**Background**

A consumer toy brand wants a small radio-controlled foam aeroplane with a propeller, for beginners flying in sports halls and over short grass in calm air. It will be made under contract by a foam-toy maker and sold ready to fly at a low price, so cost matters in every part. The brand already has the handset.

**Goals**
- Throttle, steering and a roll stunt.
- Take off from a smooth floor, and still climb on a half-charged battery.
- Fly level at no more than 7 m/s, so that it can turn inside a hall.
- Fly for 15 minutes in ordinary use.
- Survive a landing that sinks at 0.5 m/s on one wheel, with nothing bent.
- Let the owner change the propeller and the undercarriage with fingers only.
- Stop the motor when the signal is lost, the propeller is blocked or the aircraft is switched off.

**Constraints**
- 50,000 a year.
- Flying mass no more than 35 g.
- Packed whole in a box measuring 400 x 340 x 150 mm inside.
- Works with the three-channel 2.4 GHz handset at 80 m. The handset also charges the aircraft at 5 V, through a lead with two contacts at 1.25 mm pitch.
- Used at 5 to 35 °C, in damp air and on damp grass.
- Assembly is by hand, with simple jigs and hand presses. There is no labour for trimming moulded parts.

**Design reasoning**

**What the hall asks for**

Speed and mass settle most of this aircraft. I budget 26 g. Adding up the pieces gives nearer 29 g, so I size everything at 29 g, or 0.28 N. A span of 345 mm fits the box with room to spare and gives about 2.7 dm² of wing. At 5 m/s that asks for a lift coefficient of 0.28 / (0.6 x 25 x 0.027) = 0.7, which a small cambered wing can hold.

A thin plastic shell is the obvious toy body. The fuselage has roughly 300 cm² of skin, and 0.4 mm of polypropylene over that weighs about 11 g, a third of the mass limit. Expanded polypropylene at 35 g a litre does the job for a few grams, and it springs back after a knock. So the fuselage's two halves, the wing and the tailplane are bead moulded, with walls about 3 mm thick and 2 degrees of draft. Flat surfaces, among them an upright arrowhead plate on each wing, are die cut from 2 and 3 mm sheet of the same foam.

**Thrust from a very small motor**

I choose a 7 x 20 mm coreless motor and a 100 mm propeller. At full power the propeller takes about 1.8 mN m. The motor gives only 1.5 mN m standing still, so direct drive can't turn it at working speed. A smaller propeller could be driven directly, but the ideal power for a given thrust rises as the diameter falls. For 0.19 N it is about 0.6 W at 100 mm and 1.3 W at 45 mm, and at full throttle only about 1.4 W reaches the propeller (1.8 mN m at 7,600 rpm), too little to cover the small one's own losses.

A 9-tooth pinion and a 36-tooth gear of module 0.3 give 4 to 1. Stall torque at the propeller is then 6.1 mN m against the 1.8 it needs. I estimate 19 gf of static thrust, 65% of the weight, still to be tested.

The 1.5 mm shaft is hardened stainless steel in two ball bearings. Propeller thrust pulls it forward, and a circlip and shim pass that to the rear bearing's inner ring. A moulded nylon frame holds bearings and motor, so the gear centres depend on one tool. The motor sits above the shaft in the nose's raised spine, which leaves the belly for the receiver. Four ribs hold the can 0.5 mm clear of its sleeve. Air enters by the charging window, passes along the can and leaves through the keel. Warm, damp nylon relaxes, so each rib also gets a drop of epoxy.

The propeller is tight on only the last 1.5 mm of its bore. I expect about 30 N to pull it off, which fingers can manage.

**Steering without servos**

A geared micro servo weighs 1.5 g or more. A coil of 0.37 g and a 4 x 4 mm magnet of about 0.38 g do the same work here with no gears, so three of these move the surfaces. Each coil sits in a nylon cup, and the magnet swings in its mouth on two 1 mm pins. At 3.7 V and 40 ohms a coil draws 92 mA.

The rudder's actuator is also its hinge. It gives 0.27 mN m at full throw, where air and centring spring ask 0.17.

The ailerons need more, so a 6.2 mm arm drives a 10.6 mm horn. Full throw of 35 degrees becomes 20, and the torque becomes 0.24 x (10.6 cos 20°) / (6.2 cos 35°) = 0.47 mN m. At 5 m/s the air asks 0.30 and the hinges 0.17. That is exactly what I have, with nothing to spare.

It also rules out a hinge moulded in the foam. A web 125 mm long, 1.6 mm thick and 1.2 mm wide would ask tens of mN m at 20 degrees, even with a modulus of 3 MPa. Three strips of 0.5 mm rubber hinge each aileron instead. They are so soft that the aileron hangs about 4 degrees at rest and floats up about 2 in flight. A vee in the pushrod, pinched or opened with pliers, sets the neutral.

There is no elevator, because the handset's three channels are taken. Climb comes from power, and two tabs moulded 4 degrees up on the tailplane set the trim. Their slits are moulded too, so nobody cuts them. The tabs can be creased further by hand.

**Balance**

The cell is the heaviest piece that I can place freely. Moving its 4.3 g by 10 mm shifts the balance by 1.5 mm. In a tray over the wing's leading edge it puts the balance 73 mm behind the nose, 11 mm ahead of my estimate of the neutral point. The wing needs a second hollow behind the tray, so I leave a solid rib between them, about 9 mm wide and high. In a 3 g pull-up the bending at the centre is about 28 N mm, or 0.2 MPa if that rib had to carry it alone, which is near the foam's limit in compression. The floors of the hollows and the solid part behind them share it, which brings it to about 0.1 MPa.

**Standing and landing**

The main wheels are 21 mm across, and the propeller clears the floor by 33 mm with the tail down and about 20 mm with it up. Both legs and axles are one 0.8 mm spring wire. A one-wheel landing at 0.5 m/s loads that wheel with up to 1.5 N: 3.6 mJ into a leg of about 0.2 N/mm makes 1.2 N, and the weight comes on top. The wheel stands 32 mm out from the leg's root, so the stress there is 1.5 x 32 / 0.050 = 960 MPa. The inside of the bend sees about a fifth more. Hard-drawn 301 wire yields near 1,400 MPa, so it takes that without a set. The wire springs into an ABS socket in the belly and pulls out with its wheels. I expect 10 to 20 N.

**Electrics**

One board carries radio, controller, motor transistor, three coil bridges and charger. The slide switch is rated at 0.5 A and a blocked motor draws 1.9 A, so the switch feeds only the receiver and bridges, and when off it joins the cell to the charger. The motor's rail has its own transistor, which conducts only while the switch is on. Cell, motor, wing and rudder plug into four sockets, no two alike, so a hurried worker can't swap two plugs. The wing's leads lie in grooves in its underside. The rudder's run down the fin and forward inside the belly.

**Making it at 50,000 a year**

That volume pays for moulds for every small plastic part. Nylon goes where pins, bearings and pivots are held, acetal into the large gear, polypropylene into wheels and propeller, and ABS where glue must stick. Motor, bearings, coils, magnets, pins, connectors and cell are bought.

The gear and propeller are pressed on the bare shaft, so the bearings are spared that press. A later propeller change does load them, with about 30 N: the front one as the propeller is pushed on, the rear one as it is pulled off. Socket, receiver, gearbox and tail fork go into the belly. The wing follows with its finished linkages, then cell, tailplane, fuselage top and fin. Undercarriage and wheels come last. Tapered pegs locate the large foam parts while the glue sets.

**Check against the brief**
- Box: met. It measures 345 mm across and 296 mm long, and 132 mm high with a blade upright, in 400 x 340 x 150.
- Mass: met on paper, at 26 g budgeted and 29 g summed, against 35. To be weighed.
- Speed: about 5 m/s, 5.5 under power, with 7 allowed. Met on paper, to be flown.
- Flight time: 0.15 Ah x 3.7 V / 1.9 W = 0.29 h, or 17 minutes, if the cell gives all its charge. The 15 asked take 86% of it, so they aren't shown: what it gives before cut-off, at 5 °C and when aged, must be measured, and a larger cell fitted if that is less. Held at full throttle and 0.75 A, it lasts only 12.
- Take-off, and climb on a half-charged cell: to be tested.
- Throttle, steering and roll stunt: to be tested. The rudder has 0.10 mN m in reserve. The ailerons have none, and above 5 m/s they won't reach full throw. At 5.5 they ask 0.53 mN m and get 0.47, so they need stronger coils or a narrower chord before release.
- One-wheel landing: met for the wire by calculation. The socket and the foam round it are to be tested.
- Propeller and undercarriage changed by hand: to be tested for force, and for what the bearings and the foam round the gearbox take.
- Motor stop: the switch cuts the supply. The controller cuts the motor on lost signal, or above 1.1 A for 0.3 s. Met in the circuit; the firmware is to be tested.
- Range at 80 m: to be tested.
- Charging lead: met for contacts and pitch, with a two-pin socket of 1.25 mm. Its kind is rated for only some tens of matings, so a longer-lived one must be sought. How many charges the socket outlasts is to be tested, as is the link with the handset.
- Heat and damp: to be tested, above all the motor's seat.
- Hand assembly without trimming: slots, pegs, pockets and slits all come out of the tools. To be tested on the first mouldings.
- Low cost: not costed. Parts, tools and labour must be priced, and the brand asked for its target.
- Magnets: not shown to be safe in a toy. Only glue holds each in its open ring, and two swallowed can injure a child. The ring must close over the magnet, and the joint pass the toy standard's tests.

One more need is missed, and it can't stay so: the cell is sealed in, so changing it or the board means cutting the fuselage seam and gluing it again, and a blade that slips into the lithium pouch can start a fire. Before release the fuselage top must get a hatch, closed by a screw, with the cell held under it without glue and its plug within reach, so that the cell comes out before anyone cuts, though that adds parts and weight. Four things have to be worked out. The plug sits about 5 mm ahead of the cell, under the solid foam beside the motor, where an opening over the cell doesn't reach it, so its socket must move aft or the lead needs a second connector. Foam won't hold a thread, so the screw needs a moulded seat. Something must keep the cell in its tray through a knock without denting the pouch. And the top must stay stiff round the opening, with mass and balance summed again. The model doesn't have this hatch yet: its cell is still sealed in.

design.py (build123d, millimetres) builds the pieces and their assembly, and ends with product, the parts list, where each made piece names the folder of its shop programs. Its other words: bodies: what moves as one, the first standing still; joins: how the copies of a body hold; joints: a tree, each at 0 in the pose drawn; holds_by: the pair that keeps a setting, or hand, or load; loops: pins that close a linkage; couples: gears, screws, belts and cables; rolls: how it runs on the floor; springs: their two ends; cables: drawn only; order: each copy with the way it comes from, and how far; show: about six seconds of the product at work; along: threaded on before the wire is fixed; in_place: wound, tied or threaded where it sits; yearly: how many are made in a year; spec: the ratings, loads, sizes and flows of such a product; drives: what moves each axis; balances: it walks, flies, swims or balances; tolerances: datums, sizes and fits that matter, by piece. Part 1 of 2:

FILE: design.py
"""Micro radio-controlled foam aeroplane: geared propeller, coil-driven rudder and ailerons."""

import functools
import math

from build123d import *


# Aircraft frame: x aft from the nose, y along the right wing, z up.
STANCE = 13  # nose up on its wheels
DOWNTHRUST = 5
DRAFT, SHUT_OFF = 2, 3.5  # foam moulds; the steeper one in windows, where the halves meet
LAP = 1.5  # lofts run this far past the face that trims them
FOAM_DENSITY = 35  # g/l of the expanded polypropylene (EPP), moulded and in sheets
HINGE_SHORE, CENTRING_SHORE = 70, 45  # Shore A of the rubber strips

# Fuselage. Rows: x, half width, z of the base, z of the crown or keel, how far the spine stands out of the cheeks
TOP_ROWS = [(0, 9.5, -2.6, 4.2, 0), (0.6, 12, -2.6, 7, 0.2), (2.2, 14.2, -2.5, 9.8, 0.6), (5, 15.6, -2.3, 12, 1), (12, 17.2, -1.8, 14.4, 1),
            (28, 19.3, -1, 18.6, 0.9), (44, 20.6, -1, 22.6, 0.7), (61, 21.3, -1.5, 25.8, 0.45), (78, 21.5, -2, 27.3, 0.25), (95, 21.3, -2.5, 26.8, 0.2),
            (112, 20.6, -3.2, 24.8, 0.2), (130, 19.6, -4, 21.8, 0.3), (148, 18.2, -4.8, 17.6, 0.4), (166, 16.4, -5.6, 12.7, 0.5),
            (188, 13.9, -6.4, 7, 0.5), (199, 12.5, -6.4, 4.9, 0.4), (209.5, 11.2, -6.4, 3.7, 0.3)]
BELLY_ROWS = [(0, 9.5, 0.5, -6.5, 0), (0.6, 12, 0.5, -8.6, 0), (2.2, 14.2, 0.6, -11, 0), (5, 15.6, 0.9, -12.8, 0), (12, 17.2, 1.6, -14.8, 0),
              (28, 19.3, 3.2, -18.2, 0), (44, 20.6, 4.3, -20.8, 0), (61, 21, 3.8, -22.6, 0), (95, 20.8, 1.8, -24.2, 0), (130, 19.2, 0, -23.9, 0),
              (166, 16.2, -2, -22.6, 0), (188, 13.8, -3, -20.8, 0), (209.5, 11.2, -3, -18.6, 0), (232, 8.2, -2.4, -15.2, 0),
              (247, 5.8, -1.9, -11.5, 0), (253, 4, -1.7, -7.5, 0)]
# Half sections from the seam to the centre line, as shares of half width and height
ROUND = [(1, 0), (0.98, 0.2), (0.935, 0.42), (0.85, 0.62), (0.71, 0.79), (0.52, 0.915), (0.27, 0.982), (0, 1)]
LOBED = [(1, 0), (0.98, 0.2), (0.915, 0.4), (0.77, 0.56), (0.62, 0.68), (0.52, 0.86), (0.29, 0.98), (0, 1)]
KEEL = [(1, 0), (0.975, 0.2), (0.92, 0.43), (0.83, 0.66), (0.7, 0.86), (0.52, 0.965), (0.27, 0.995), (0, 1)]
RIDGE = [(1, 0), (0.9, 0.3), (0.77, 0.5), (0.62, 0.64), (0.46, 0.77), (0.3, 0.89), (0.15, 0.975), (0, 1)]
SHELL_WALL = 3.3
TOP_ROOM, BELLY_ROOM = (28, 166), (61, 209.5)  # hollow between these rows
SHAFT_HOLE_D = 3
# Pockets: x from, x to, half width, z of the floor
GEAR_ROOM, PINION_ROOM = (5.4, 11.2, 6.6, 6.4), (5.2, 11.2, 2.8, 8.8)
GEAR_WELL = (5.8, 13, 6.4, -6.8)
CHANNEL = (46, 64, 6, -7)  # for the leads and the cooling air
AIR_IN, AIR_OUT = 7.6, (150, 162, 2.5, -28)  # ahead of the charge socket, and in the keel
LEAD_NOTCH = (207.2, 212, -1.6, 1)  # x from, x to, y, half width: the rudder's lead goes in here
PEG_D, PEG_H, PEG_AT = 4, 3, (33, 14.4)  # locate the two shells
PEG_TAPER, PEG_PLAY = 0.45, 0.1

# Wing, in its own frame: the origin is the root's leading edge, z = 0 its flat underside
SPAN = 345
WING_AT = (44, 0, 2.8)
INCIDENCE, DIHEDRAL = 3, 2
WING_SEAT = 21  # half width that lies flat on the belly
# Rows: y, leading edge, trailing edge, thickness, thickness at the trailing edge, how hollow the slope behind the crest is
WING_ROWS = [(0, 0, 142, 11, 3.2, 1.2), (13, 0, 142, 11, 3.2, 1.2), (21, 0.3, 131, 10.8, 3.2, 1.35), (30, 1.1, 111, 8.6, 3.2, 2), (41, 2, 89, 7, 3.3, 4.4),
             (60, 3.6, 85, 6.8, 3.3, 4.4), (116, 8, 73, 6.4, 3.2, 3.4), (130, 9.6, 70, 5.8, 3.2, 3.4), (141, 12.6, 68, 5, 3.2, 3.4), (151, 19.4, 66, 4.3, 3.2, 3.4),
             (158, 28.6, 64, 3.8, 3.2, 3.4), (162.6, 36.6, 63, 3.6, 3.2, 3.4)]  # edges 3 thick
# Upper surface, as shares of chord and thickness
WING_FOIL = [(0, 0.24), (0.014, 0.48), (0.065, 0.7), (0.16, 0.88), (0.32, 1), (0.45, 0.985), (0.6, 0.83), (0.8, 0.45), (1, 0)]
WING_PEG_AT = (11, 13.5)  # one on each side of the belly's channel
CELL_TRAY, WING_HOLLOW = (-4, 16.4, 8.8, 3.2), (26, 98, 12, 3.2)  # inside the fuselage; the cell sets the balance
LEAD_GROOVE = 1.6

# Ailerons, in the hinge's frame: x aft, y up from the underside, z along the hinge
HINGE_AT, HINGE_SWEEP = (50, 107), 9.5  # where the horn stands, on the wing
HINGE_GAP, HINGE_BEVEL = 1, 28
AILERON_T = 2
AILERON = [(0.5, -66.5), (28.5, -71), (22.5, 62.9), (0.5, 57)]  # aft, outboard
AILERON_END_GAP = 1.2
STRIP_L, STRIP_W, STRIP_T, STRIPS_AT = 14, 4, 0.5, (-54, -8, 40)

# Wing plates: half of the outline from the nose to the tail's tip, x and height over the plate's axis
PLATE_Y, PLATE_T, PLATE_AXIS = 116, 3, 6.3
PLATE = [(-2.3, 0), (-0.8, 3.4), (7, 9), (18, 14.6), (30, 19), (42, 21.4), (52, 22.2), (61, 21.9)]
PLATE_NOTCH = (45, 3.6)  # where the swallow tail meets the wing

# Tailplane, in its own frame like the wing's
TAIL_AT, TAIL_INCIDENCE = (209.5, 0, -3.5), 2
TAIL_ROWS = [(0, 0.4, 50.2, 3.6, 3.1, 1), (12, 0.4, 50.2, 3.6, 3.1, 1), (30, 1.4, 49.4, 3.5, 3.1, 1), (45, 2.8, 48.6, 3.5, 3.1, 1), (58, 5.4, 47.8, 3.5, 3.1, 1),
             (70, 9.8, 46.8, 3.4, 3.1, 1), (78, 17, 46, 3.4, 3.1, 1), (83.5, 27.5, 45.2, 3.3, 3.1, 1), (87, 38.5, 43.8, 3.2, 3.1, 1)]  # 3 thick at least
TAIL_FOIL = [(0, 0.4), (0.015, 0.68), (0.06, 0.9), (0.16, 0.985), (0.32, 1), (0.45, 1), (0.6, 0.98), (0.8, 0.7), (1, 0)]
TAIL_CURL = [(12, 0), (30, 1.1), (57, 3.4), (77, 5.7), (95, 8.4)]  # y, rise of the underside
RIDGE_ROWS = [(0, 12.4, -0.8, 7.7, 0), (25, 11.4, -0.8, 7.5, 0), (50.8, 10.6, -0.8, 7.8, 0)]
# Trim tabs, moulded standing up. They trim it to 5 m/s; free at both ends, they can be creased further on their hinges
TRIM_TAB, TAB_ANGLE, TAB_T = (36, 18, 66), 4, 3.2  # x of the hinge, y from, y to
TAB_HINGE_W, TAB_HINGE_T = 1.2, 1.6
TAB_SLIT = 1.2  # moulded, in place of a knife cut
TAIL_PEGS_X = (6.5, 31.5)

# Fin and rudder. The rudder's frame has its origin in the actuator, x aft, z up the hinge
FIN_T = 2
FIN_EDGE = [(175, 10.4), (186.4, 14.6), (199, 20.8), (211, 29.8), (219.5, 38.2), (227.6, 47), (235.7, 56.4), (244.3, 63.6), (253.5, 68), (263, 70.6), (275.6, 73)]
FIN_ROOT = [(175, 7), (200, -0.6), (237.6, -0.6)]  # in the slot
RUDDER_AT, RUDDER_LEAN = (247.4, 0, 32.6), 11
RUDDER_CHORD, RUDDER_LOW, RUDDER_HIGH, RUDDER_SKEW, RUDDER_GAP = 22.3, -25.2, 15.4, 8.4, 1.1
RUDDER_RELIEF = 1.2  # the corners of its notch are cut back, so that it swings clear of the pivot pins' ends
CENTRING_AT, CENTRING_L, CENTRING_W, CENTRING_T, CENTRING_LEAN = (5.3, 26.3), 12, 3, 0.8, 8
CENTRING_RISE, CENTRING_FEET = 1.5, (3, 1.8)  # it stands on two feet, so that it bends over its whole length

# Actuators: the origin is on the pivot, x toward the surface, z along the pivot
COIL_D, COIL_BORE, COIL_L = 8, 6.1, 4
CUP_D, CUP_BACK, CUP_FLOOR, CUP_RIM = 9.2, -3.7, -3, 1.1
JAW_T, JAW_L, JAW_W = 0.7, 4.4, 9.4
LUG_W, LUG_Z = 2.3, 5.8
PIN_D, PIN_L, AXLE_PIN_L = 1, 3, 4  # ISO 2338
PIN_Z = COIL_D / 2 + 0.55  # the pivot pins are pressed down to the floors of blind holes
PIN_PLAY, END_PLAY, PIN_LEAD = 0.2, 0.3, 0.15
YOKE_T, YOKE_Z, YOKE_BAR, ROCKER_BAR, SPOKE_W = 2.3, 7.3, (4.1, 5.2), (3.6, 4.7), 1.6
YOKE_JAW_L, YOKE_JAW_W = 3.8, 6.2
MAGNET_D, MAGNET_T, MAGNET_RING_D, SPOKE_T = 4, 4, 5.2, 1.2  # NdFeB N42
OVERTRAVEL = 4  # a bar across the spoke meets the cup's rim so many degrees past the throw
GLUE_GAP = 0.04
LEAD_HOLE_Y, LEAD_HOLE_D = -3.2, 1.2
ARM_R, ARM_T = 6.2, 0.8
ACTUATOR_X = -27  # ahead of the aileron's hinge
HORN_R, HORN_FOOT_L, HORN_FOOT_W, HORN_FOOT_T = 10.6, 9, 6, 0.7
HORN_LIP_T, HORN_LIP_H = 0.6, 1.2  # lies against the aileron's leading edge
ROD_D, ROD_HOLE, ROD_BEND, ROD_JOG, ROD_TAIL = 0.5, 0.7, 1, 1.5, 3
ROD_VEE_W, ROD_VEE_H = 6, 2.5  # pinched or opened to set the aileron's neutral
RUDDER_THROW, ROCKER_THROW, AILERON_THROW = 25, 35, 20

# Propeller drive: z runs aft along the shaft from the nose, x up to the motor
MODULE, PINION_TEETH, SPUR_TEETH, SHIFT = 0.3, 9, 36, 0.25
PINION_THIN, SPUR_THIN, SPREAD = 0.02, 0.07, 0.03  # the backlash comes off the teeth and onto the centres
CENTRES = MODULE * (PINION_TEETH + SPUR_TEETH) / 2 + SPREAD
FRAME_AT, FRAME_L, FRAME_WALL = 11, 9.6, 0.8
FRAME_LUG, FRAME_LUG_T = 12.5, 1
MOTOR_D, MOTOR_L, MOTOR_SHAFT_D, MOTOR_SHAFT_L, MOTOR_NOSE_D = 7, 20, 1, 5, 2.5  # 720 coreless motor
MOTOR_SEAT, MOTOR_GRIP, MOTOR_AIR = 7.6, 0.07, 0.5  # four ribs hold the can clear of its sleeve
RIB_W, RIB_STOP_D = 1, 4.8
WEB_T, WEB_W = 1, 12.4  # holds the receiver down, and leads the cooling air through the sleeve
BEARING_D, BEARING_W, BEARING_RACE, BEARING_SHOULDER_D = 4, 2, 2.6, 3.3  # 681XZZ
SHAFT_D, SHAFT_L, SHAFT_FRONT = 1.5, 30, -8
CLIP_GROOVE_D, CLIP_D, CLIP_T = 1.2, 3, 0.3  # DIN 6799 size 1.2
SHIM_D, SHIM_BORE, SHIM_T, SHAFT_FLOAT = 2.4, 1.55, 0.2, 0.1  # the float is set as the spur is pressed on
PRESS = 0.04
PIN_BAND, SEAT_BAND, SLEEVE_BAND = (-0.04, 0.02), (-0.05, 0.025), (-0.035, 0.05)  # limits of the moulded holes that grip smooth pins, bearings and motor
SPUR_AT, SPUR_W, SPUR_HUB_D, SPUR_NECK_D = 7.6, 1.8, 3.6, 2.4
PINION_AT, PINION_W = 7, 3
PROP_AT, PROP_ANGLE = -1, 35
PROP_GRIP, PROP_PLAY = 1.5, 0.05  # only the end of its bore is tight: about 30 N, so that fingers can change it
# Blade rows: radius, width, rise from trailing to leading edge, height of the middle, thickness
BLADE_ROWS = [(2, 4.2, 2.4, 4.6, 1.7), (6, 5.2, 3.3, 4.8, 1.6), (12, 8.4, 4.6, 5.1, 1.4), (18, 11.2, 4.9, 5.4, 1.2), (25, 12.6, 4.3, 5.8, 1.1),
              (32, 12.4, 3.4, 6.2, 1), (39, 11, 2.5, 6.6, 0.9), (45, 8.8, 1.7, 7, 0.85), (48.8, 7, 1.25, 7.2, 0.8), (50, 4.8, 0.85, 7.3, 0.75)]
BLADE_EDGE = 0.6
STEM_D, STEM_L, HUB_D, HUB_Z, SPINNER_TIP = 3, 2.3, 7, (3, 6), 11.3
DIMPLE_D, DIMPLE_DEPTH = 1.8, 0.7  # in the spinner's tip, round the gate

# Landing gear
WIRE_D, WIRE_BEND, LEG_SPRING = 0.8, 1.7, 3  # each leg of the U stands open by so many degrees until it is pushed in
AXLE_X, AXLE_Z, KNEE_Y, AXLE_END = 54.8, -61.3, 32, 40.7
LEG_X, LEG_Y, LEG_Z, LEG_TOP = 44.5, 5, -21.6, -13.4
TYRE_D, TYRE_W, TYRE_EDGE, TYRE_STRETCH = 21, 5.6, 1.8, 0.4
WHEEL_Y, DRUM_D, DRUM_L, DISC_D, WHEEL_WALL = 31.8, 12, 6.2, 15, 0.8
BOSS_D, BOSS_FROM, WHEEL_BORE = 2.8, 1.4, 1
CAP_D, CAP_T, CAP_HOLE, CAP_BORE = 7.4, 2.4, 1.7, 0.85
SOCKET_SIZE, SOCKET_FLANGE, SOCKET_TOP, SOCKET_SLOT = (3.2, 13.2, 7.6), (7, 16, 1), -12, 0.78
SOCKET_PINCH = 0.06  # across the legs, at the slot's closed end
TAIL_AXLE_X, TAIL_WHEEL_D, TAIL_WHEEL_W, FORK_PLAY = 236.3, 7, 2, 0.2
FORK_X, FORK_TOP, FORK_KNEE, FORK_W, FORK_T = 230, -7.7, -16.5, 2.8, 4

# Receiver, with its origin under the middle of its front edge, and cell
BOARD_AT, BOARD_L, BOARD_W, BOARD_T, BOARD_CORNER = (11.5, 0, -10.2), 37, 18, 0.8, 2.5
BOARD_PLAY, BOARD_LEDGE, LEAD_ROOM = 0.3, 1, 1.4
SWITCH_AT, SWITCH_SIZE, SWITCH_PITCH, SWITCH_TRAVEL, KNOB = (6.2, -5), (8.5, 3.7, 3.5), 2.5, 2, (4, 1.6, 4)
CHARGE_AT, CHARGE_WINDOW = (3.8, 3.6), (2.8, 6.6)  # the window's reach aft of the pins, and its width
CELL_PLUG_AT, MOTOR_PLUG_AT, WING_PLUG_AT, RUDDER_PLUG_AT = (14, -5.9), (12.9, 5.6), (19.4, 5.7), (26.6, -5.7)
AERIAL_AT, AERIAL_L = (35.2, 6.4), 31  # quarter wave at 2.4 GHz
# Sockets, no two alike: length, width, height, and how far the shell stands off its pins
POWER_SOCKET, POWER_PITCH, POWER_DRILL = (5.9, 4.5, 6, -0.55), 2, 0.75  # JST PH B2B
CHARGE_SOCKET, CHARGE_PITCH, CHARGE_DRILL = (4.25, 3.2, 4.2, -0.45), 1.25, 0.5  # Molex PicoBlade 53047
COIL_SOCKET, WING_SOCKET, COIL_PITCH = (4, 2.9, 4.25, 0.45), (6, 2.9, 4.25, 0.45), 1  # JST SH BM02B and BM04B
MOTOR_SOCKET, MOTOR_PITCH, MOTOR_PLUG = (4.2, 4.3, 1.4, -0.2), 1.2, (2.8, 3.6, 1.15)  # JST ACH BM02B
SOCKET_WALL, SOCKET_FLOOR, PLUG_PROUD, PLUG_GRIP = 0.4, 1.2, 2, 0.03
CELL, CELL_BOARD = (23, 17, 6.5), 4

# Frames
COS, SIN = math.cos(math.radians(STANCE)), math.sin(math.radians(STANCE))
NOSE_HEIGHT = TYRE_D / 2 + AXLE_X * SIN - AXLE_Z * COS
TAIL_AXLE_Z = (TAIL_WHEEL_D / 2 - NOSE_HEIGHT + TAIL_AXLE_X * SIN) / COS
STAND = Pos(0, 0, NOSE_HEIGHT) * Rot(0, STANCE, 0)
WING = Pos(WING_AT) * Rot(0, INCIDENCE, 0)
TAIL = Pos(TAIL_AT) * Rot(0, TAIL_INCIDENCE, 0)
RUDDER = Pos(RUDDER_AT) * Rot(0, RUDDER_LEAN, 0)
SHAFT_Z = WING_AT[2] - WING_AT[0] * math.tan(math.radians(DOWNTHRUST))
DRIVE = Pos(0, 0, SHAFT_Z) * Rot(0, -DOWNTHRUST, 0) * Plane((0, 0, 0), x_dir=(0, 0, 1), z_dir=(1, 0, 0)).location
ACTUATOR = Pos(ACTUATOR_X, CUP_BACK, 0) * Rot(0, 0, -90)  # in the hinge's frame
ROD_FROM, ROD_TO = Vector(ACTUATOR_X, CUP_BACK - ARM_R, 0), Vector(0, -HORN_R, 0)
CLIP_AT = FRAME_AT + FRAME_L + SHIM_T + 0.02
SIDES = {"left": -1, "right": 1}
UP = (Align.CENTER, Align.CENTER, Align.MIN)


def spot(frame, *point):
    """A point given in a frame, seen from outside it."""
    return (frame * Pos(*point)).position


def rise(y):
    """Height of the wing's underside, from its dihedral."""
    return (abs(y) - WING_SEAT) * math.tan(math.radians(DIHEDRAL))


def hinge(side):
    """The frame of an aileron's hinge on the wing."""
    x, y = HINGE_AT
    return Pos(x, side * y, rise(y)) * Rot(side * DIHEDRAL, 0, 0) * Rot(0, 0, side * HINGE_SWEEP) * Rot(90, 0, 0)


def even(rows, count):
    """Rows at even steps, on curves that pass through the given ones and never overshoot them."""
    steps = [math.hypot(b[0] - a[0], 2 * max(abs(v - u) for u, v in zip(a[1:], b[1:]))) ** 0.7 for a, b in zip(rows, rows[1:])]
    rates = [[(v - u) / h for u, v in zip(a, b)] for a, b, h in zip(rows, rows[1:], steps)]
    slopes = [rates[0], *([2 * p * q / (p + q) if p * q > 0 else 0 for p, q in zip(a, b)] for a, b in zip(rates, rates[1:])), rates[-1]]
    out = []
    for i in range(count):
        s, k = i * sum(steps) / (count - 1), 0
        while k < len(steps) - 1 and s > steps[k]:
            s, k = s - steps[k], k + 1
        t, h = s / steps[k], steps[k]
        out.append([(1 + 2 * t) * (1 - t) ** 2 * a + t * (1 - t) ** 2 * h * p + t * t * (3 - 2 * t) * b + t * t * (t - 1) * h * q
                    for a, b, p, q in zip(rows[k], rows[k + 1], slopes[k], slopes[k + 1])])
    return out


def tip_to_tip(rows, count):
    """The rows of a right half, with those of the left before them."""
    right = even(rows, count)
    return [(-row[0], *row[1:]) for row in right[:0:-1]] + right


def closed(curve, *corners):
    """A section: a smooth curve through points, closed by straight lines over the corners."""
    ends = [curve[-1], *corners, curve[0]]
    return Wire([Edge.make_spline([Vector(p) for p in curve], parameters=list(range(len(curve)))), *(Edge.make_line(a, b) for a, b in zip(ends, ends[1:]))])


def hull(rows, plain, count):
    """A fuselage half through arched sections. Its end faces lean in by the draft."""
    sections = []
    for k, (x, half, base, crown, lobe) in enumerate(even(rows, count)):
        lean = math.tan(math.radians(DRAFT)) * (1 - 2 * k / (count - 1)) * abs(crown - base)
        shares = [(a + (c - a) * lobe, b + (d - b) * lobe) for (a, b), (c, d) in zip(plain, LOBED)]
        shares += [(-u, v) for u, v in shares[-2::-1]]
        sections.append(closed([(x + lean * v, half * u, base + (crown - base) * v) for u, v in shares]))
    return Solid.make_loft(sections)


def hollow(rows, plain, between):
    """The room inside a fuselage half."""
    inside = [(x, half - SHELL_WALL, base, crown - math.copysign(SHELL_WALL, crown), lobe) for x, half, base, crown, lobe in rows if between[0] <= x <= between[1]]
    return hull(inside, plain, 9)


def aerofoil(row, foil, under, heel=0.15):
    """The section of a wing or tailplane whose underside lies at that height. heel: how far its trailing face leans out at the foot."""
    y, nose, tail, thick, edge, sag = row
    crest = max(foil, key=lambda p: p[1])[0]
    top = [(nose + (tail - nose) * u, y, under + (edge + (thick - edge) * v ** sag if u > crest else thick * v)) for u, v in foil]
    return closed(top, (tail + heel, y, under - LAP), (nose - 0.15, y, under - LAP))


def pocket(x0, x1, half, floor, mouth, y=0, corner=1, draft=DRAFT):
    """A drafted pocket with round corners, sized at its floor."""
    with BuildPart() as room:
        with BuildSketch(Plane.XY.offset(floor)):
            with Locations(((x0 + x1) / 2, y)):
                RectangleRounded(x1 - x0, 2 * half, corner)
        with BuildSketch(Plane.XY.offset(mouth)):
            more = 2 * abs(mouth - floor) * math.tan(math.radians(draft))
            with Locations(((x0 + x1) / 2, y)):
                RectangleRounded(x1 - x0 + more, 2 * half + more, corner + more / 2)
        loft(ruled=True)
    return room.part


def peg(at, up, play=0):
    """A tapered locating peg, or with play its socket, that stands on a face at that point."""
    return Solid.make_cone(PEG_D / 2 + PEG_TAPER + play, PEG_D / 2 + play, PEG_H + LAP + 3 * play, Plane(Vector(at) - Vector(0, 0, up * LAP), z_dir=(0, 0, up)))


def wire(points, d, bend):
    """Round wire along straight runs with equal bends."""
    with BuildPart() as rod:
        with BuildLine() as path:
            FilletPolyline(*points, radius=bend)
        with BuildSketch(Plane(points[0], z_dir=Vector(points[1]) - Vector(points[0]))):
            Circle(d / 2)
        sweep(path=path.wire())
    return rod.part


# ---------------------------------------------------------------- Fuselage

@functools.cache
def below_seam():
    """All that lies under the belly's rim: along the thrust line, the wing's underside and the tailplane's."""
    rim = [spot(DRIVE, 0, 0, -30), Vector(WING_AT), spot(WING, WING_ROWS[0][2] + 1, 0, 0), Vector(TAIL_AT), spot(TAIL, 80, 0, 0)]
    with BuildPart() as below:
        with BuildSketch(Plane.XZ):
            Polygon(*[(p.X, p.Z) for p in rim[::-1]], (rim[0].X, -60), (rim[-1].X, -60), align=None)
        extrude(amount=60, both=True)
    return below.part


@functools.cache
def saddle():
    """The wing's root section, drawn out across the fuselage. The mould's halves meet on its trailing face."""
    heel = (WING_ROWS[0][4] + LAP) * math.tan(math.radians(INCIDENCE + SHUT_OFF))
    return WING * Solid.extrude(Face(aerofoil((-70, *WING_ROWS[0][1:]), WING_FOIL, 0, heel)), (0, 140, 0))


@functools.cache
def top_skin():
    return hull(TOP_ROWS, ROUND, 33)


@functools.cache
def belly_skin():
    return hull(BELLY_ROWS, KEEL, 33)


def nose_pegs(play=0):
    x, y = PEG_AT
    return [peg((x, side * y, spot(DRIVE, 0, 0, x).Z), 1, play) for side in SIDES.values()]


def wing_pegs(play=0):
    x, y = WING_PEG_AT
    return [peg((x, side * y, 0), -1, play) for side in SIDES.values()]


def tail_pegs(play=0):
    return [peg((x, 0, 0), -1, play) for x in TAIL_PEGS_X]


def drive_seats():
    """The shaft's way through the nose, and the seat of the gearbox's lugs; half of each lies in either shell."""
    return [DRIVE * Solid.make_cylinder(SHAFT_HOLE_D / 2, FRAME_AT + 22, Plane.XY.offset(-24)),
            DRIVE * Solid.make_box(FRAME_LUG_T, 2 * FRAME_LUG + 0.2, FRAME_L + 0.2, Plane((-FRAME_LUG_T / 2, -FRAME_LUG - 0.1, FRAME_AT - 0.1)))]


@functools.cache
def fin_slot():
    with BuildPart() as slot:
        with BuildSketch(Plane.XZ):
            Polygon(*FIN_ROOT, (FIN_ROOT[-1][0] + 14 * math.tan(math.radians(RUDDER_LEAN)), 14), (FIN_ROOT[0][0] - 0.4, 14), align=None)
        extrude(amount=FIN_T, both=True)
        with BuildSketch(Plane.YZ):
            Polygon((-FIN_T / 2, -1), (FIN_T / 2, -1), (FIN_T / 2 + 0.27, 14), (-FIN_T / 2 - 0.27, 14), align=None)
        extrude(amount=FIN_ROOT[-1][0] + 5, mode=Mode.INTERSECT)
    return slot.part


@functools.cache
def top_rooms():
    """What is hollow in the fuselage top, all open downward."""
    reach = MOTOR_D / 2 + MOTOR_AIR + FRAME_WALL + 0.2
    with BuildPart() as motor_room:  # the can's rear half stands free in it
        with BuildSketch(Plane.XY.offset(FRAME_AT - 0.2)):
            with BuildLine():
                Polyline((CENTRES, reach), (-2, reach + 0.3), (-2, -reach - 0.3), (CENTRES, -reach))
                ThreePointArc((CENTRES, -reach), (CENTRES + reach, 0), (CENTRES, reach))
            make_face()
        extrude(amount=TOP_ROOM[0] + 3 - FRAME_AT)
    x0, x1, y, half = LEAD_NOTCH
    return [hollow(TOP_ROWS, ROUND, TOP_ROOM), pocket(*GEAR_ROOM, -3), pocket(*PINION_ROOM, -3), DRIVE * motor_room.part,
            pocket(x0, x1, half, 5, -7, y, 0.5, SHUT_OFF), *drive_seats(), *nose_pegs(PEG_PLAY)]


def make_fuselage_top():
    with BuildPart() as top:
        add(top_skin())
        for cut in (below_seam(), saddle(), fin_slot(), *top_rooms()):
            add(cut, mode=Mode.SUBTRACT)
    return top.part


def board_outline(more=0):
    """The receiver's outline, with its front corners cut to the nose's taper."""
    with BuildSketch() as outline:
        x0, x1, y, c = -more, BOARD_L + more, BOARD_W / 2 + more, BOARD_CORNER
        Polygon((x0, c - y), (x0 + c, -y), (x1, -y), (x1, y), (x0 + c, y), (x0, y - c), align=None)
        fillet(outline.vertices(), 1)
    return outline.sketch


@functools.cache
def belly_rooms():
    """What is hollow in the belly, all open upward."""
    with BuildPart() as bay:
        extrude(board_outline(BOARD_PLAY), amount=16, taper=-DRAFT)
    x, _, z = BOARD_AT
    (sx, sy), (length, width, _) = SWITCH_AT, SWITCH_SIZE
    cx, cy = CHARGE_AT
    (stem_l, stem_w, stem_h), (flange_l, flange_w, flange_t) = SOCKET_SIZE, SOCKET_FLANGE
    return [Pos(BOARD_AT) * bay.part, hollow(BELLY_ROWS, KEEL, BELLY_ROOM), pocket(*GEAR_WELL, 4), pocket(*CHANNEL, 6), pocket(*AIR_OUT, z, draft=SHUT_OFF),
            pocket(x + 10, x + BOARD_L - BOARD_LEDGE, BOARD_W / 2 - BOARD_LEDGE, z - LEAD_ROOM, z + 1),
            pocket(x + sx - length / 2, x + sx + length / 2, width / 2, z - 7.5, z + 1, sy, 0.3, SHUT_OFF),
            pocket(AIR_IN, x + cx + CHARGE_WINDOW[0], CHARGE_WINDOW[1] / 2, z - 7.5, GEAR_WELL[3] + 1, cy, 0.5, SHUT_OFF),
            pocket(LEG_X - flange_l / 2, LEG_X + flange_l / 2, flange_w / 2, SOCKET_TOP - flange_t, z + 1, corner=0.5),
            pocket(LEG_X - stem_l / 2 + 0.1, LEG_X + stem_l / 2 - 0.1, stem_w / 2 - 0.1, SOCKET_TOP - stem_h - 4, z, corner=0.3),
            *(WING * socket for socket in wing_pegs(PEG_PLAY)), *(TAIL * socket for socket in tail_pegs(PEG_PLAY)), *drive_seats()]


def fork_socket():
    return pocket(FORK_X - FORK_W / 2, FORK_X + FORK_W / 2, FORK_T / 2, FORK_TOP, FORK_KNEE - 2, corner=0.2)


def make_belly():
    with BuildPart() as belly:
        add(belly_skin())
        add(below_seam(), mode=Mode.INTERSECT)
        add(nose_pegs())
        for cut in (fork_socket(), *belly_rooms()):
            add(cut, mode=Mode.SUBTRACT)
    return belly.part


# ---------------------------------------------------------------- Wing

@functools.cache
def wing_skin():
    """Both halves, with the notches and bevelled edges that the ailerons hang in."""
    with BuildPart() as notch:  # in the right hinge's frame, whose z points inboard
        root = AILERON_END_GAP - AILERON[0][1]
        rake = (AILERON[0][1] - AILERON[1][1]) / (AILERON[1][0] - AILERON[0][0])
        for y in (-3, 12):
            x = -HINGE_GAP / 2 - y * math.tan(math.radians(HINGE_BEVEL))
            with BuildSketch(Plane((0, y, 0), x_dir=(1, 0, 0), z_dir=(0, -1, 0))):
                Polygon((x, -80), (50, -80), (50, root + 50 * rake + y / 10), (x, root + x * rake + y / 10), align=None)
        loft(ruled=True)
    right = hinge(1) * notch.part
    with BuildPart() as skin:
        add(Solid.make_loft([aerofoil(row, WING_FOIL, max(rise(row[0]), 0)) for row in tip_to_tip(WING_ROWS, 31)]))
        add([right, right.mirror(Plane.XZ)], mode=Mode.SUBTRACT)
    return skin.part


@functools.cache
def under_wing():
    """All that lies under the wing's flat seat and its two rising panels."""
    far = SPAN / 2 + 30
    with BuildPart() as under:
        with BuildSketch(Plane.YZ.offset(-30)):
            Polygon((far, rise(far)), (WING_SEAT, 0), (-WING_SEAT, 0), (-far, rise(far)), (-far, -30), (far, -30), align=None)
        extrude(amount=210)
    return under.part


def wing_pockets():
    """For the actuators' jaws, which are bedded in glue, and the grooves of their leads."""
    half = FIN_T / 2 + JAW_T
    x, y, _ = spot(hinge(1), ACTUATOR_X + LEAD_HOLE_Y, 0, -1)
    with BuildPart() as groove:
        with BuildSketch(Plane.YZ.offset(x - LEAD_GROOVE / 2)):
            Polygon((2, -1), (y, -1), (y, rise(y) + LEAD_GROOVE), (WING_SEAT, LEAD_GROOVE), (2, LEAD_GROOVE), align=None)
        extrude(amount=LEAD_GROOVE)
        add(hinge(1) * Pos(ACTUATOR_X, 0, 0) * Rot(-90, 0, 0) * pocket(-half, half, JAW_W / 2, JAW_L + 0.1, -1, corner=0.2))
        mirror(about=Plane.XZ)
    return groove.part.solids()


def wing_trays():
    """Open upward, with a rib between them that carries the wing's bending."""
    return [pocket(*tray, 13) for tray in (CELL_TRAY, WING_HOLLOW)]


def make_wing():
    with BuildPart() as wing:
        add(wing_skin())
        add(wing_trays(), mode=Mode.SUBTRACT)
        add(under_wing(), mode=Mode.SUBTRACT)
        add(wing_pegs())
        add(wing_pockets(), mode=Mode.SUBTRACT)
    return wing.part


def aileron_outline():
    with BuildSketch() as outline:
        Polygon(*AILERON, align=None)
        fillet(outline.vertices(), 0.8)
    return outline.sketch


def plate_outline():
    """An arrowhead with the wing's section cut out of it, open to the rear."""
    y = PLATE_Y - PLATE_T / 2
    row = min(even(WING_ROWS, 600), key=lambda r: abs(r[0] - y))
    x, high = PLATE_NOTCH
    with BuildSketch() as outline:
        with BuildLine():
            Spline(*[(u, PLATE_AXIS + v) for u, v in PLATE[::-1]], *[(u, PLATE_AXIS - v) for u, v in PLATE[1:]])
            Polyline((PLATE[-1][0], PLATE_AXIS - PLATE[-1][1]), (x, PLATE_AXIS - high), (x, PLATE_AXIS + high), (PLATE[-1][0], PLATE_AXIS + PLATE[-1][1]))
        make_face()
        fillet(outline.vertices().group_by(Axis.X)[-1], 0.8)
        with BuildSketch(mode=Mode.SUBTRACT):
            add(Plane.XZ.to_local_coords(Face(aerofoil((0, *row[1:]), WING_FOIL, rise(PLATE_Y)))))
            with Locations((0, rise(y))):
                Rectangle(SPAN, 20, align=(Align.CENTER, Align.MIN), mode=Mode.INTERSECT)
    return outline.sketch


def strip_outline():
    with BuildSketch() as outline:
        RectangleRounded(STRIP_L, STRIP_W, 1)
    return outline.sketch


def make_aileron():
    with BuildPart() as aileron:
        extrude(aileron_outline(), amount=AILERON_T, dir=(0, 0, 1))
    return aileron.part


def make_wing_plate():
    with BuildPart() as plate:
        extrude(plate_outline(), amount=PLATE_T, dir=(0, 0, 1))
    return plate.part


def make_hinge_strip():
    with BuildPart() as strip:
        extrude(strip_outline(), amount=STRIP_T)
    return strip.part


# ---------------------------------------------------------------- Tail

def curl(y):
    """Height of the tailplane's underside."""
    return min(even(TAIL_CURL, 400), key=lambda r: abs(r[0] - y))[1]


def under_curl(x):
    """The section of all that lies under the tailplane's curved underside."""
    (root, _), (tip, high) = TAIL_CURL[0], TAIL_CURL[-1]
    with BuildSketch(Plane.YZ.offset(x)) as section:
        with BuildLine():
            Spline(*TAIL_CURL)
            Polyline((tip, high), (tip + 30, high), (tip + 30, -30), (0, -30))
            mirror(about=Plane.YZ)
            Line((-root, 0), (root, 0))
        make_face()
    return section.sketch


@functools.cache
def curled():
    with BuildPart() as under:
        extrude(under_curl(-30), amount=110, dir=(1, 0, 0))
    return under.part


@functools.cache
def raised():
    """The same, rising aft at the tabs' angle from the rear edge of their hinges."""
    slope = math.tan(math.radians(TAB_ANGLE))
    with BuildPart() as under:
        extrude(Pos(0, 0, -5 * slope) * under_curl(TRIM_TAB[0] + TAB_HINGE_W - 5), amount=50, dir=(1, 0, slope))
    return under.part


def at_tabs(x0, x1, more, draft):
    """A drafted block over each tab, from x0 to x1, which stands so much beyond the tab's ends at the underside."""
    _, inner, outer = TRIM_TAB
    with BuildPart() as blocks:
        for z in (-5, 15):
            near, far = (more + (z - curl(y)) * math.tan(math.radians(draft)) for y in (inner, outer))
            lean = (z - curl((inner + outer) / 2)) * math.tan(math.radians(draft)) / 2
            with BuildSketch(Plane.XY.offset(z)):
                Polygon((x0 - lean, inner - near), (x1[0] + lean, inner - near), (x1[1] + lean, outer + far), (x0 - lean, outer + far), align=None)
        loft(ruled=True)
        mirror(about=Plane.XZ)
    return blocks.part


@functools.cache
def under_tail():
    """All that lies under the tailplane and its raised tabs."""
    with BuildPart() as under:
        add(raised())
        add(at_tabs(TRIM_TAB[0], (75, 75), 0.1, -SHUT_OFF), mode=Mode.INTERSECT)
        add(curled())
    return under.part


@functools.cache
def tail_skin():
    """Both halves and the ridge between them, with the fin's slot and the trim tabs."""
    x, inner, outer = TRIM_TAB
    edge = [min(even(TAIL_ROWS, 400), key=lambda r: abs(r[0] - y))[2] for y in (inner, outer)]
    with BuildPart() as tabs:
        add(at_tabs(x + TAB_HINGE_W, edge, 0, -DRAFT))
        add(Pos(0, 0, TAB_T) * raised(), mode=Mode.INTERSECT)
    with BuildPart() as notches:  # down to the hinges, and right through beside and behind them
        add(at_tabs(x, (60, 60), TAB_SLIT, DRAFT))
        with BuildPart(mode=Mode.SUBTRACT):
            add(at_tabs(x - 3, (x + 3, x + 3), -0.3, -DRAFT))
            add(Pos(0, 0, TAB_HINGE_T) * curled(), mode=Mode.INTERSECT)
    with BuildPart() as skin:
        add(Solid.make_loft([aerofoil(row, TAIL_FOIL, curl(abs(row[0]))) for row in tip_to_tip(TAIL_ROWS, 17)]))
        add(hull(RIDGE_ROWS, RIDGE, 3))
        add(TAIL.inverse() * fin_slot(), mode=Mode.SUBTRACT)
        add(notches.part, mode=Mode.SUBTRACT)
        add(tabs.part)
    return skin.part


def make_tailplane():
    with BuildPart() as tailplane:
        add(tail_skin())
        add(under_tail(), mode=Mode.SUBTRACT)
        add(tail_pegs())
    return tailplane.part


def fin_outline():
    def on_hinge(u, w):
        p = spot(RUDDER, u, 0, w)
        return p.X, p.Z

    high, slope = RUDDER_HIGH + RUDDER_GAP, RUDDER_SKEW / RUDDER_CHORD
    corner, overhang = on_hinge(CUP_BACK, high + CUP_BACK * slope), on_hinge(RUDDER_CHORD - 0.4, high + RUDDER_SKEW)
    floor = FIN_ROOT[-1][1]
    heel = (corner[0] - (corner[1] - floor) * math.tan(math.radians(RUDDER_LEAN)), floor)
    with BuildSketch() as outline:
        with BuildLine():
            Spline(*FIN_EDGE)
            Polyline(FIN_EDGE[-1], overhang, corner, heel, *FIN_ROOT[-2::-1], FIN_EDGE[0])
        make_face()
        fillet([v for v in outline.vertices() if math.dist((v.X, v.Y), corner) < 0.1 or math.dist((v.X, v.Y), FIN_EDGE[-1]) < 0.1], 2)
    return outline.sketch


def rudder_outline():
    with BuildSketch() as outline:
        Polygon((0, RUDDER_LOW), (RUDDER_CHORD, RUDDER_LOW + RUDDER_SKEW), (RUDDER_CHORD, RUDDER_HIGH + RUDDER_SKEW), (0, RUDDER_HIGH), align=None)
        fillet(outline.vertices(), 0.8)
        Rectangle(2 * YOKE_BAR[1], 2 * (PIN_Z + PIN_L) + 0.2, mode=Mode.SUBTRACT)
        chamfer(outline.vertices().sort_by_distance((0, 0, 0))[:2], RUDDER_RELIEF)
    return outline.sketch


def centring_outline():
    """Round at the end that is glued to the fin, tapered where it holds the rudder."""
    with BuildSketch() as outline:
        r = CENTRING_W / 2
        with BuildLine():
            ThreePointArc((r, 0), (0, r), (-r, 0))
            Polyline((-r, 0), (-r, 3.5 - CENTRING_L), (-r / 2, -CENTRING_L), (r / 2, -CENTRING_L), (r, 3.5 - CENTRING_L), (r, 0))
        make_face()
        fillet(outline.vertices().group_by(Axis.Y)[0], 0.6)
    return outline.sketch


def make_fin():
    with BuildPart() as fin:
        extrude(fin_outline(), amount=FIN_T, dir=(0, 0, 1))
    return fin.part


def make_rudder():
    with BuildPart() as rudder:
        extrude(rudder_outline(), amount=FIN_T, dir=(0, 0, 1))
    return rudder.part


def make_centring_strip():
    with BuildPart() as strip:
        extrude(centring_outline(), amount=CENTRING_RISE + CENTRING_T, dir=(0, 0, 1))
        with BuildSketch(Plane.YZ):
            top, bottom = CENTRING_W / 2 - CENTRING_FEET[0], CENTRING_FEET[1] - CENTRING_L
            with Locations(((top + bottom) / 2, 0)):
                RectangleRounded(top - bottom, 2 * CENTRING_RISE, 0.5)
        extrude(amount=CENTRING_W, both=True, mode=Mode.SUBTRACT)
    return strip.part


# ---------------------------------------------------------------- Actuators

def jaws(x, length, width):
    """Two drafted jaws that stand on the face at x and take a foam sheet between them."""
    with BuildPart() as pair:
        with BuildSketch(Plane.YZ.offset(x)):
            with GridLocations(FIN_T + JAW_T, 0, 2, 1):
                Rectangle(JAW_T, width)
        extrude(amount=length, taper=0.6)
    return pair.part


def pin_hole(d, floor, mouth):
    """A hole along z, with a lead-in at its mouth."""
    with BuildPart() as hole:
        with BuildSketch(Plane.XZ):
            Polygon((0, floor), (d / 2, floor), (d / 2, mouth - PIN_LEAD), (d / 2 + PIN_LEAD, mouth), (0, mouth), align=None)
        revolve(axis=Axis.Z)
    return hole.part


def make_actuator_frame():
    with BuildPart() as frame:
        with BuildSketch(Plane.YZ.offset(CUP_BACK)):
            Circle(CUP_D / 2)
            Rectangle(LUG_W, 2 * LUG_Z)
            Rectangle(FIN_T + 2 * JAW_T, JAW_W)
        extrude(amount=CUP_RIM - CUP_BACK)
        with BuildSketch(Plane.YZ.offset(CUP_FLOOR)):
            Circle(COIL_D / 2 + GLUE_GAP)
        extrude(amount=CUP_RIM - CUP_FLOOR, taper=-0.6, mode=Mode.SUBTRACT)
        add(jaws(CUP_BACK, -JAW_L, JAW_W))
        with BuildSketch(Plane.YZ.offset(CUP_BACK)):  # the coil's leads leave beside the jaw
            with Locations((LEAD_HOLE_Y, 0)):
                Circle(LEAD_HOLE_D / 2)
        extrude(amount=CUP_FLOOR - CUP_BACK, mode=Mode.SUBTRACT)
        with Locations(Plane.XY, Rot(180, 0, 0)):
            add(pin_hole(PIN_D - PRESS, PIN_Z, LUG_Z), mode=Mode.SUBTRACT)
    return frame.part


def yoke(bar, throw):
    """The frame that swings round the cup, with the magnet's ring on its middle spoke."""
    inner = LUG_Z + END_PLAY / 2
    stop = Vector(CUP_RIM, (CUP_D + COIL_D) / 4).rotate(Axis.Z, -throw - OVERTRAVEL)
    with BuildPart() as part:
        with BuildSketch(Plane.XZ):
            with Locations(((bar[1] - YOKE_T / 2) / 2, 0)):
                RectangleRounded(bar[1] + YOKE_T / 2, 2 * YOKE_Z, 0.4)
            Rectangle(2 * bar[0], 2 * inner, mode=Mode.SUBTRACT)
        extrude(amount=YOKE_T / 2, both=True)
        with BuildSketch(Plane.XZ):
            Rectangle(bar[1], SPOKE_W, align=(Align.MIN, Align.CENTER))
            Circle(MAGNET_RING_D / 2)
            Circle(MAGNET_D / 2 + GLUE_GAP / 2, mode=Mode.SUBTRACT)
        extrude(amount=SPOKE_T / 2, both=True)
        with Locations((stop.X, 0, 0)):
            Box(bar[1] - stop.X, 2 * stop.Y, SPOKE_W, align=(Align.MIN, Align.CENTER, Align.CENTER))
        with Locations(Plane.XY, Rot(180, 0, 0)):
            add(pin_hole(PIN_D + PIN_PLAY, LUG_Z, YOKE_Z), mode=Mode.SUBTRACT)
    return part.part


def make_rudder_yoke():
    with BuildPart() as part:
        add(yoke(YOKE_BAR, RUDDER_THROW))
        with Locations((sum(YOKE_BAR) / 2, 0, 0)):
            Box(YOKE_BAR[1] - YOKE_BAR[0], FIN_T + 2 * JAW_T, YOKE_JAW_W)
        add(jaws(YOKE_BAR[1], YOKE_JAW_L, YOKE_JAW_W))
    return part.part


def make_aileron_rocker():
    with BuildPart() as rocker:
        add(yoke(ROCKER_BAR, ROCKER_THROW))
        with BuildSketch():
            SlotCenterPoint(((ROCKER_BAR[1] + ARM_R) / 2, 0), (ARM_R, 0), YOKE_T - 0.2)
            with Locations((ARM_R, 0)):
                Circle(ROD_HOLE / 2, mode=Mode.SUBTRACT)
        extrude(amount=ARM_T / 2, both=True)
    return rocker.part


def make_horn():
    """In the hinge's frame: its lip sets the eye square under the hinge."""
    edge = AILERON[0][0]
    with BuildPart() as horn:
        with BuildSketch():
            Polygon((edge, 0), (-1.1, -HORN_R), (1, -HORN_R - 0.4), (HORN_FOOT_L - 3, 0), align=None)
            with Locations((0, -HORN_R)):
                Circle(1.2)
                Circle(ROD_HOLE / 2, mode=Mode.SUBTRACT)
        extrude(amount=ARM_T / 2, both=True)
        with BuildSketch():
            Polygon((edge, 0), (edge, HORN_LIP_H), (edge - HORN_LIP_T, HORN_LIP_H), (edge - HORN_LIP_T, -HORN_FOOT_T), (HORN_FOOT_L, -HORN_FOOT_T), (HORN_FOOT_L, 0), align=None)
        extrude(amount=HORN_FOOT_W / 2, both=True)
    return horn.part


def pushrod_path():
    run = (ROD_TO - ROD_FROM).length
    vee = [((run + k * ROD_VEE_W) / 2, 0 if k else ROD_VEE_H, ROD_JOG) for k in (-1, 0, 1)]
    return [(-ROD_TAIL, 0, -ROD_JOG), (0, 0, -ROD_JOG), (0, 0, ROD_JOG), *vee, (run, 0, ROD_JOG), (run, 0, -ROD_JOG), (run + ROD_TAIL, 0, -ROD_JOG)]


def make_pushrod():
    return wire(pushrod_path(), ROD_D, ROD_BEND)


def make_coil():
    with BuildPart() as coil:
        with BuildSketch(Plane.YZ.offset(CUP_FLOOR)):
            Circle(COIL_D / 2)
            Circle(COIL_BORE / 2, mode=Mode.SUBTRACT)
        extrude(amount=COIL_L)
        fillet(coil.edges().filter_by(GeomType.CIRCLE), 0.25)
    return coil.part


def make_magnet():
    with BuildPart() as magnet:
        Cylinder(MAGNET_D / 2, MAGNET_T, align=UP)
        chamfer(magnet.edges().filter_by(GeomType.CIRCLE), 0.2)
    return magnet.part


def dowel(length):
    with BuildPart() as pin:
        Cylinder(PIN_D / 2, length, align=UP)
        chamfer(pin.edges().filter_by(GeomType.CIRCLE), 0.1)
    return pin.part


def make_pivot_pin():
    return dowel(PIN_L)


def make_tail_axle():
    return dowel(AXLE_PIN_L)


# ---------------------------------------------------------------- Propeller drive

def gear_outline(teeth, shift, thin):
    """Involute teeth at 20 degrees, one of them on +x."""
    pitch, pressure = MODULE * teeth / 2, math.radians(20)
    base, tip, root = pitch * math.cos(pressure), pitch + MODULE * (1 + shift), pitch - MODULE * (1.25 - shift)
    thick = MODULE * (math.pi / 2 + 2 * shift * math.tan(pressure)) - thin

    def point(r, tooth, side):
        roll = math.acos(min(base / r, 1))
        half = thick / (2 * pitch) + math.tan(pressure) - pressure - math.tan(roll) + roll
        angle = 2 * math.pi * tooth / teeth + side * half
        return r * math.cos(angle), r * math.sin(angle)

    start = max(base, root)
    with BuildSketch() as outline:
        with BuildLine():
            for k in range(teeth):
                for side in (-1, 1):
                    ThreePointArc(*[point(r, k, side) for r in (start, (start + tip) / 2, tip)])
                    if start > root:
                        Line(point(root, k, side), point(start, k, side))
                Line(point(tip, k, -1), point(tip, k, 1))
                Line(point(root, k, 1), point(root, k + 1, -1))
        make_face()
    return outline.sketch

def make_spur():
    """Its neck bears on the front bearing's inner ring."""
    with BuildPart() as spur:
        extrude(gear_outline(SPUR_TEETH, -SHIFT, SPUR_THIN), amount=SPUR_W, dir=(0, 0, 1))
        with BuildSketch():  # the web is cored out between hub and rim
            Circle(MODULE * SPUR_TEETH / 2 - 1.3)
            Circle(SPUR_HUB_D / 2, mode=Mode.SUBTRACT)
        extrude(amount=SPUR_W / 2, mode=Mode.SUBTRACT)
        fillet(spur.edges().filter_by(GeomType.CIRCLE).filter_by_position(Axis.Z, SPUR_W / 2 - 0.01, SPUR_W / 2 + 0.01), SPUR_W / 6)
        neck = FRAME_AT - SPUR_AT - SHAFT_FLOAT
        Cylinder(SPUR_HUB_D / 2, neck, align=UP)
        chamfer(spur.edges().group_by(Axis.Z)[-1], (SPUR_HUB_D - SPUR_NECK_D) / 2)
        Cylinder((SHAFT_D - PRESS) / 2, neck, align=UP, mode=Mode.SUBTRACT)
    return spur.part


def make_pinion():
    with BuildPart() as pinion:
        extrude(gear_outline(PINION_TEETH, SHIFT, PINION_THIN), amount=PINION_W, dir=(0, 0, 1))
        Cylinder((MOTOR_SHAFT_D - PRESS) / 2, PINION_W, align=UP, mode=Mode.SUBTRACT)
    return pinion.part


def make_gearbox_frame():
    """A bearing tube and a motor sleeve side by side, with two lugs that lie in the fuselage's seam and a web that stands on the receiver."""
    sleeve, grip, taper = MOTOR_D / 2 + MOTOR_AIR, (MOTOR_D - MOTOR_GRIP) / 2, 0.6
    narrower = FRAME_L * math.tan(math.radians(taper))
    face = spot(DRIVE, 0, 0, FRAME_AT)
    depth = (face.Z - BOARD_AT[2] - BOARD_T) / math.cos(math.radians(DOWNTHRUST))
    with BuildPart() as ribs:  # a step stops the can, and a ramp leads it in
        with BuildSketch(Plane.XZ):
            seat = FRAME_WALL + MOTOR_SEAT
            Polygon((RIB_STOP_D / 2, 0), (sleeve + 0.3, 0), (sleeve + 0.3, FRAME_L), (sleeve + 0.2, FRAME_L), (grip, seat), (grip, FRAME_WALL), (RIB_STOP_D / 2, FRAME_WALL), align=None)
        revolve(axis=Axis.Z)
        with BuildSketch():
            with PolarLocations(sleeve, 4, 45):
                Rectangle(sleeve, RIB_W + 2 * narrower)
        extrude(amount=FRAME_L, taper=taper, mode=Mode.INTERSECT)
    with BuildPart() as frame:
        for x, r in ((0, BEARING_D / 2 + FRAME_WALL + narrower), (CENTRES, sleeve + FRAME_WALL + narrower)):
            with Locations((x, 0, 0)):
                Cone(r, r - narrower, FRAME_L, align=UP)
        with BuildSketch():
            Rectangle(FRAME_LUG_T, 2 * FRAME_LUG)
        extrude(amount=FRAME_L, taper=taper)
        Box(depth, WEB_W, WEB_T, align=(Align.MAX, Align.CENTER, Align.MIN))
        with Locations((CENTRES, 0, 0)):  # open at both ends, so that air runs along the can
            Cone(sleeve - narrower / 2, sleeve + narrower / 2, FRAME_L, align=UP, mode=Mode.SUBTRACT)
            add(ribs.part)
        Cone(BEARING_SHOULDER_D / 2 - narrower, BEARING_SHOULDER_D / 2, FRAME_L, align=UP, mode=Mode.SUBTRACT)
        with Locations((0, 0, 0), (0, 0, FRAME_L - BEARING_W)):
            Cylinder((BEARING_D - PRESS) / 2, BEARING_W, align=UP, mode=Mode.SUBTRACT)
        mouths = [e for e in frame.edges().filter_by(GeomType.CIRCLE) if abs(e.radius - (BEARING_D - PRESS) / 2) < 0.01 and abs(e.center().Z - FRAME_L / 2) > FRAME_L / 2 - 0.01]
        chamfer(mouths, 0.2)
    return frame.part


def make_propeller_shaft():
    """Knurled under the propeller and the spur, hardened, and ground in the bearings."""
    with BuildPart() as shaft:
        with Locations((0, 0, SHAFT_FRONT)):
            Cylinder(SHAFT_D / 2, SHAFT_L, align=UP)
        chamfer(shaft.edges().filter_by(GeomType.CIRCLE), 0.2)
        with BuildSketch(Plane.XY.offset(CLIP_AT - 0.04)):
            Circle(SHAFT_D)
            Circle(CLIP_GROOVE_D / 2, mode=Mode.SUBTRACT)
        extrude(amount=CLIP_T + 0.04, mode=Mode.SUBTRACT)
    return shaft.part


def make_circlip():
    with BuildPart() as clip:
        with BuildSketch():
            Circle(CLIP_D / 2)
            Circle(CLIP_GROOVE_D / 2, mode=Mode.SUBTRACT)
            Polygon((0, 0.45), (-CLIP_D / 2, 0.7), (-CLIP_D / 2, -0.7), (0, -0.45), align=None, mode=Mode.SUBTRACT)
        extrude(amount=CLIP_T)
    return clip.part


def ring(outside, bore, width):
    with BuildPart() as part:
        Cylinder(outside / 2, width, align=UP)
        Cylinder(bore / 2, width, align=UP, mode=Mode.SUBTRACT)
        chamfer(part.edges().filter_by(GeomType.CIRCLE), 0.05)
    return part.part


def make_bearing_outer():
    return ring(BEARING_D, BEARING_RACE + 0.06, BEARING_W)


def make_bearing_inner():
    return ring(BEARING_RACE, SHAFT_D, BEARING_W)


def make_shim():
    """Keeps the circlip, which takes the thrust, off the bearing's outer ring."""
    return ring(SHIM_D, SHIM_BORE, SHIM_T)


def make_motor_can():
    """The front face lies on z = 0, the can runs aft."""
    with BuildPart() as can:
        Cylinder(MOTOR_D / 2, MOTOR_L, align=UP)
        fillet(can.edges().group_by(Axis.Z)[0], 0.4)
        Cylinder(MOTOR_NOSE_D / 2, 1)
        with Locations((0, 0, MOTOR_L)):
            Cylinder(MOTOR_D / 2 - 0.5, 0.8, mode=Mode.SUBTRACT)
        with Locations((0, 0, -1)):
            Cylinder(MOTOR_SHAFT_D / 2 + 0.03, MOTOR_L - 1.9, align=UP, mode=Mode.SUBTRACT)
    return can.part


def make_motor_shaft():
    with BuildPart() as shaft:
        with Locations((0, 0, -MOTOR_SHAFT_L)):
            Cylinder(MOTOR_SHAFT_D / 2, MOTOR_SHAFT_L + MOTOR_L - 3, align=UP)
        chamfer(shaft.edges().group_by(Axis.Z)[0], 0.1)
    return shaft.part


def blade_section(r, width, climb, height, thick):
    """Flat behind and cambered in front, with a small land at each edge."""
    edge = BLADE_EDGE / 2
    camber = [(r, width * u, height + climb * u + edge + (thick - BLADE_EDGE) * v) for u, v in ((-0.5, 0), (-0.2, 0.7), (0.1, 1), (0.35, 0.7), (0.5, 0))]
    return closed(camber, (r, width / 2, height + climb / 2 - edge), (r, -width / 2, height - climb / 2 - edge))


def blade_rows():
    return even(BLADE_ROWS, 15)


def make_propeller():
    """z points forward; it turns right-handed about z."""
    r = HUB_D / 2
    with BuildPart() as propeller:
        with BuildSketch(Plane.XZ):
            with BuildLine():
                Polyline((0, SPINNER_TIP), (0, 0), (STEM_D / 2, 0), (STEM_D / 2, STEM_L), (r - 0.3, STEM_L), (r, HUB_Z[0]), (r, HUB_Z[1]))
                Spline((r, HUB_Z[1]), (r * 0.78, SPINNER_TIP - 3), (r * 0.42, SPINNER_TIP - 0.7), (0, SPINNER_TIP), tangents=((-0.15, 1), (-1, 0)))
            make_face()
        revolve(axis=Axis.Z)
        with PolarLocations(0, 2):
            add(Solid.make_loft([blade_section(*row) for row in blade_rows()]))
        with BuildSketch(Plane.XZ):
            depth, tight, free = PROP_AT - SHAFT_FRONT, (SHAFT_D - PRESS) / 2, (SHAFT_D + PROP_PLAY) / 2
            step = depth - 0.2 - PROP_GRIP
            Polygon((0, 0), (free + 0.2, 0), (free, 0.3), (free, step - 0.3), (tight, step), (tight, depth), (0, depth), align=None)
        revolve(axis=Axis.Z, mode=Mode.SUBTRACT)
        with Locations((0, 0, SPINNER_TIP - DIMPLE_DEPTH)):
            Cone(DIMPLE_D / 2 - 0.2, DIMPLE_D / 2 + 0.1, DIMPLE_DEPTH + 0.1, align=UP, mode=Mode.SUBTRACT)
    return propeller.part


# ---------------------------------------------------------------- Landing gear

def gear_path():
    half = [(AXLE_X, AXLE_END, AXLE_Z), (AXLE_X, KNEE_Y, AXLE_Z), (LEG_X, LEG_Y, LEG_Z), (LEG_X, LEG_Y, LEG_TOP)]
    return [(x, -y, z) for x, y, z in half] + half[::-1]


def make_gear_wire():
    return wire(gear_path(), WIRE_D, WIRE_BEND)


def make_gear_socket():
    """The wire's U springs into its slot from below. The origin is on top of the flange."""
    (length, width, height), (flange_l, flange_w, flange_t) = SOCKET_SIZE, SOCKET_FLANGE
    with BuildPart() as socket:
        with BuildSketch():
            RectangleRounded(flange_l, flange_w, 0.6)
        extrude(amount=-flange_t)
        with BuildSketch():
            RectangleRounded(length + 0.2, width + 0.2, 0.6)
        extrude(amount=-height, taper=1)
        with BuildSketch(Plane.XY.offset(LEG_TOP + WIRE_D / 2 - SOCKET_TOP)):
            Rectangle(SOCKET_SLOT, 2 * LEG_Y + WIRE_D - SOCKET_PINCH)
        extrude(amount=-height, taper=-0.6, mode=Mode.SUBTRACT)
    return socket.part


def make_wheel_hub():
    """z points outboard from the open side of the drum."""
    r, wall, lean, outer = DRUM_D / 2, WHEEL_WALL, 0.07, DRUM_L + WHEEL_WALL
    with BuildPart() as hub:
        with BuildSketch(Plane.XZ) as section:
            Polygon((r - wall + lean, 0), (r - 0.3, 0), (r - lean, 0.4), (r, DRUM_L), (DISC_D / 2, DRUM_L), (DISC_D / 2, outer - 0.2), (DISC_D / 2 - 0.2, outer),
                    (WHEEL_BORE / 2, outer), (WHEEL_BORE / 2, BOSS_FROM + 0.2), (WHEEL_BORE / 2 + 0.2, BOSS_FROM), (BOSS_D / 2 - lean, BOSS_FROM), (BOSS_D / 2, DRUM_L),
                    (r - wall, DRUM_L), align=None)
            fillet([v for v in section.vertices() if abs(v.Y - DRUM_L) < 0.01 and v.X < r + 0.01], wall / 3)
        revolve(axis=Axis.Z)
    return hub.part


def make_tyre():
    with BuildPart() as tyre:
        Cylinder(TYRE_D / 2, TYRE_W)
        fillet(tyre.edges().filter_by(GeomType.CIRCLE), TYRE_EDGE)
        Cylinder((DRUM_D - TYRE_STRETCH) / 2, TYRE_W, mode=Mode.SUBTRACT)
    return tyre.part


def make_wheel_cap():
    with BuildPart() as cap:
        Cylinder(CAP_D / 2, CAP_T, align=UP)
        fillet(cap.edges().group_by(Axis.Z)[-1], 0.9)
        with BuildSketch():  # cored out round its boss
            Circle(CAP_D / 2 - WHEEL_WALL - 0.1)
            Circle(BOSS_D / 2, mode=Mode.SUBTRACT)
        extrude(amount=CAP_T - WHEEL_WALL - 0.1, mode=Mode.SUBTRACT)
        Cylinder(CAP_BORE / 2, CAP_HOLE, align=UP, mode=Mode.SUBTRACT)
        Cone(WIRE_D / 2 + 0.15, WIRE_D / 2 - 0.1, 0.3, align=UP, mode=Mode.SUBTRACT)
    return cap.part


def make_tail_fork():
    """The origin is on the axle; x aft, y up, z along the axle."""
    x, top, knee = FORK_X - TAIL_AXLE_X, FORK_TOP - TAIL_AXLE_Z, FORK_KNEE - TAIL_AXLE_Z
    with BuildPart() as fork:
        with BuildSketch():
            with BuildLine():
                Polyline((-1, -0.7), (x - FORK_W / 2, knee - 0.6), (x - FORK_W / 2, top), (x + FORK_W / 2, top), (x + FORK_W / 2, knee), (1, 0.7))
                ThreePointArc((1, 0.7), (0.7, -1), (-1, -0.7))
            make_face()
        extrude(amount=FORK_T / 2, both=True)
        with Locations(Plane.XY, Rot(180, 0, 0)):
            add(pin_hole(PIN_D - PRESS, 0, FORK_T / 2), mode=Mode.SUBTRACT)
        add(fork_gap(), mode=Mode.SUBTRACT)
    return fork.part
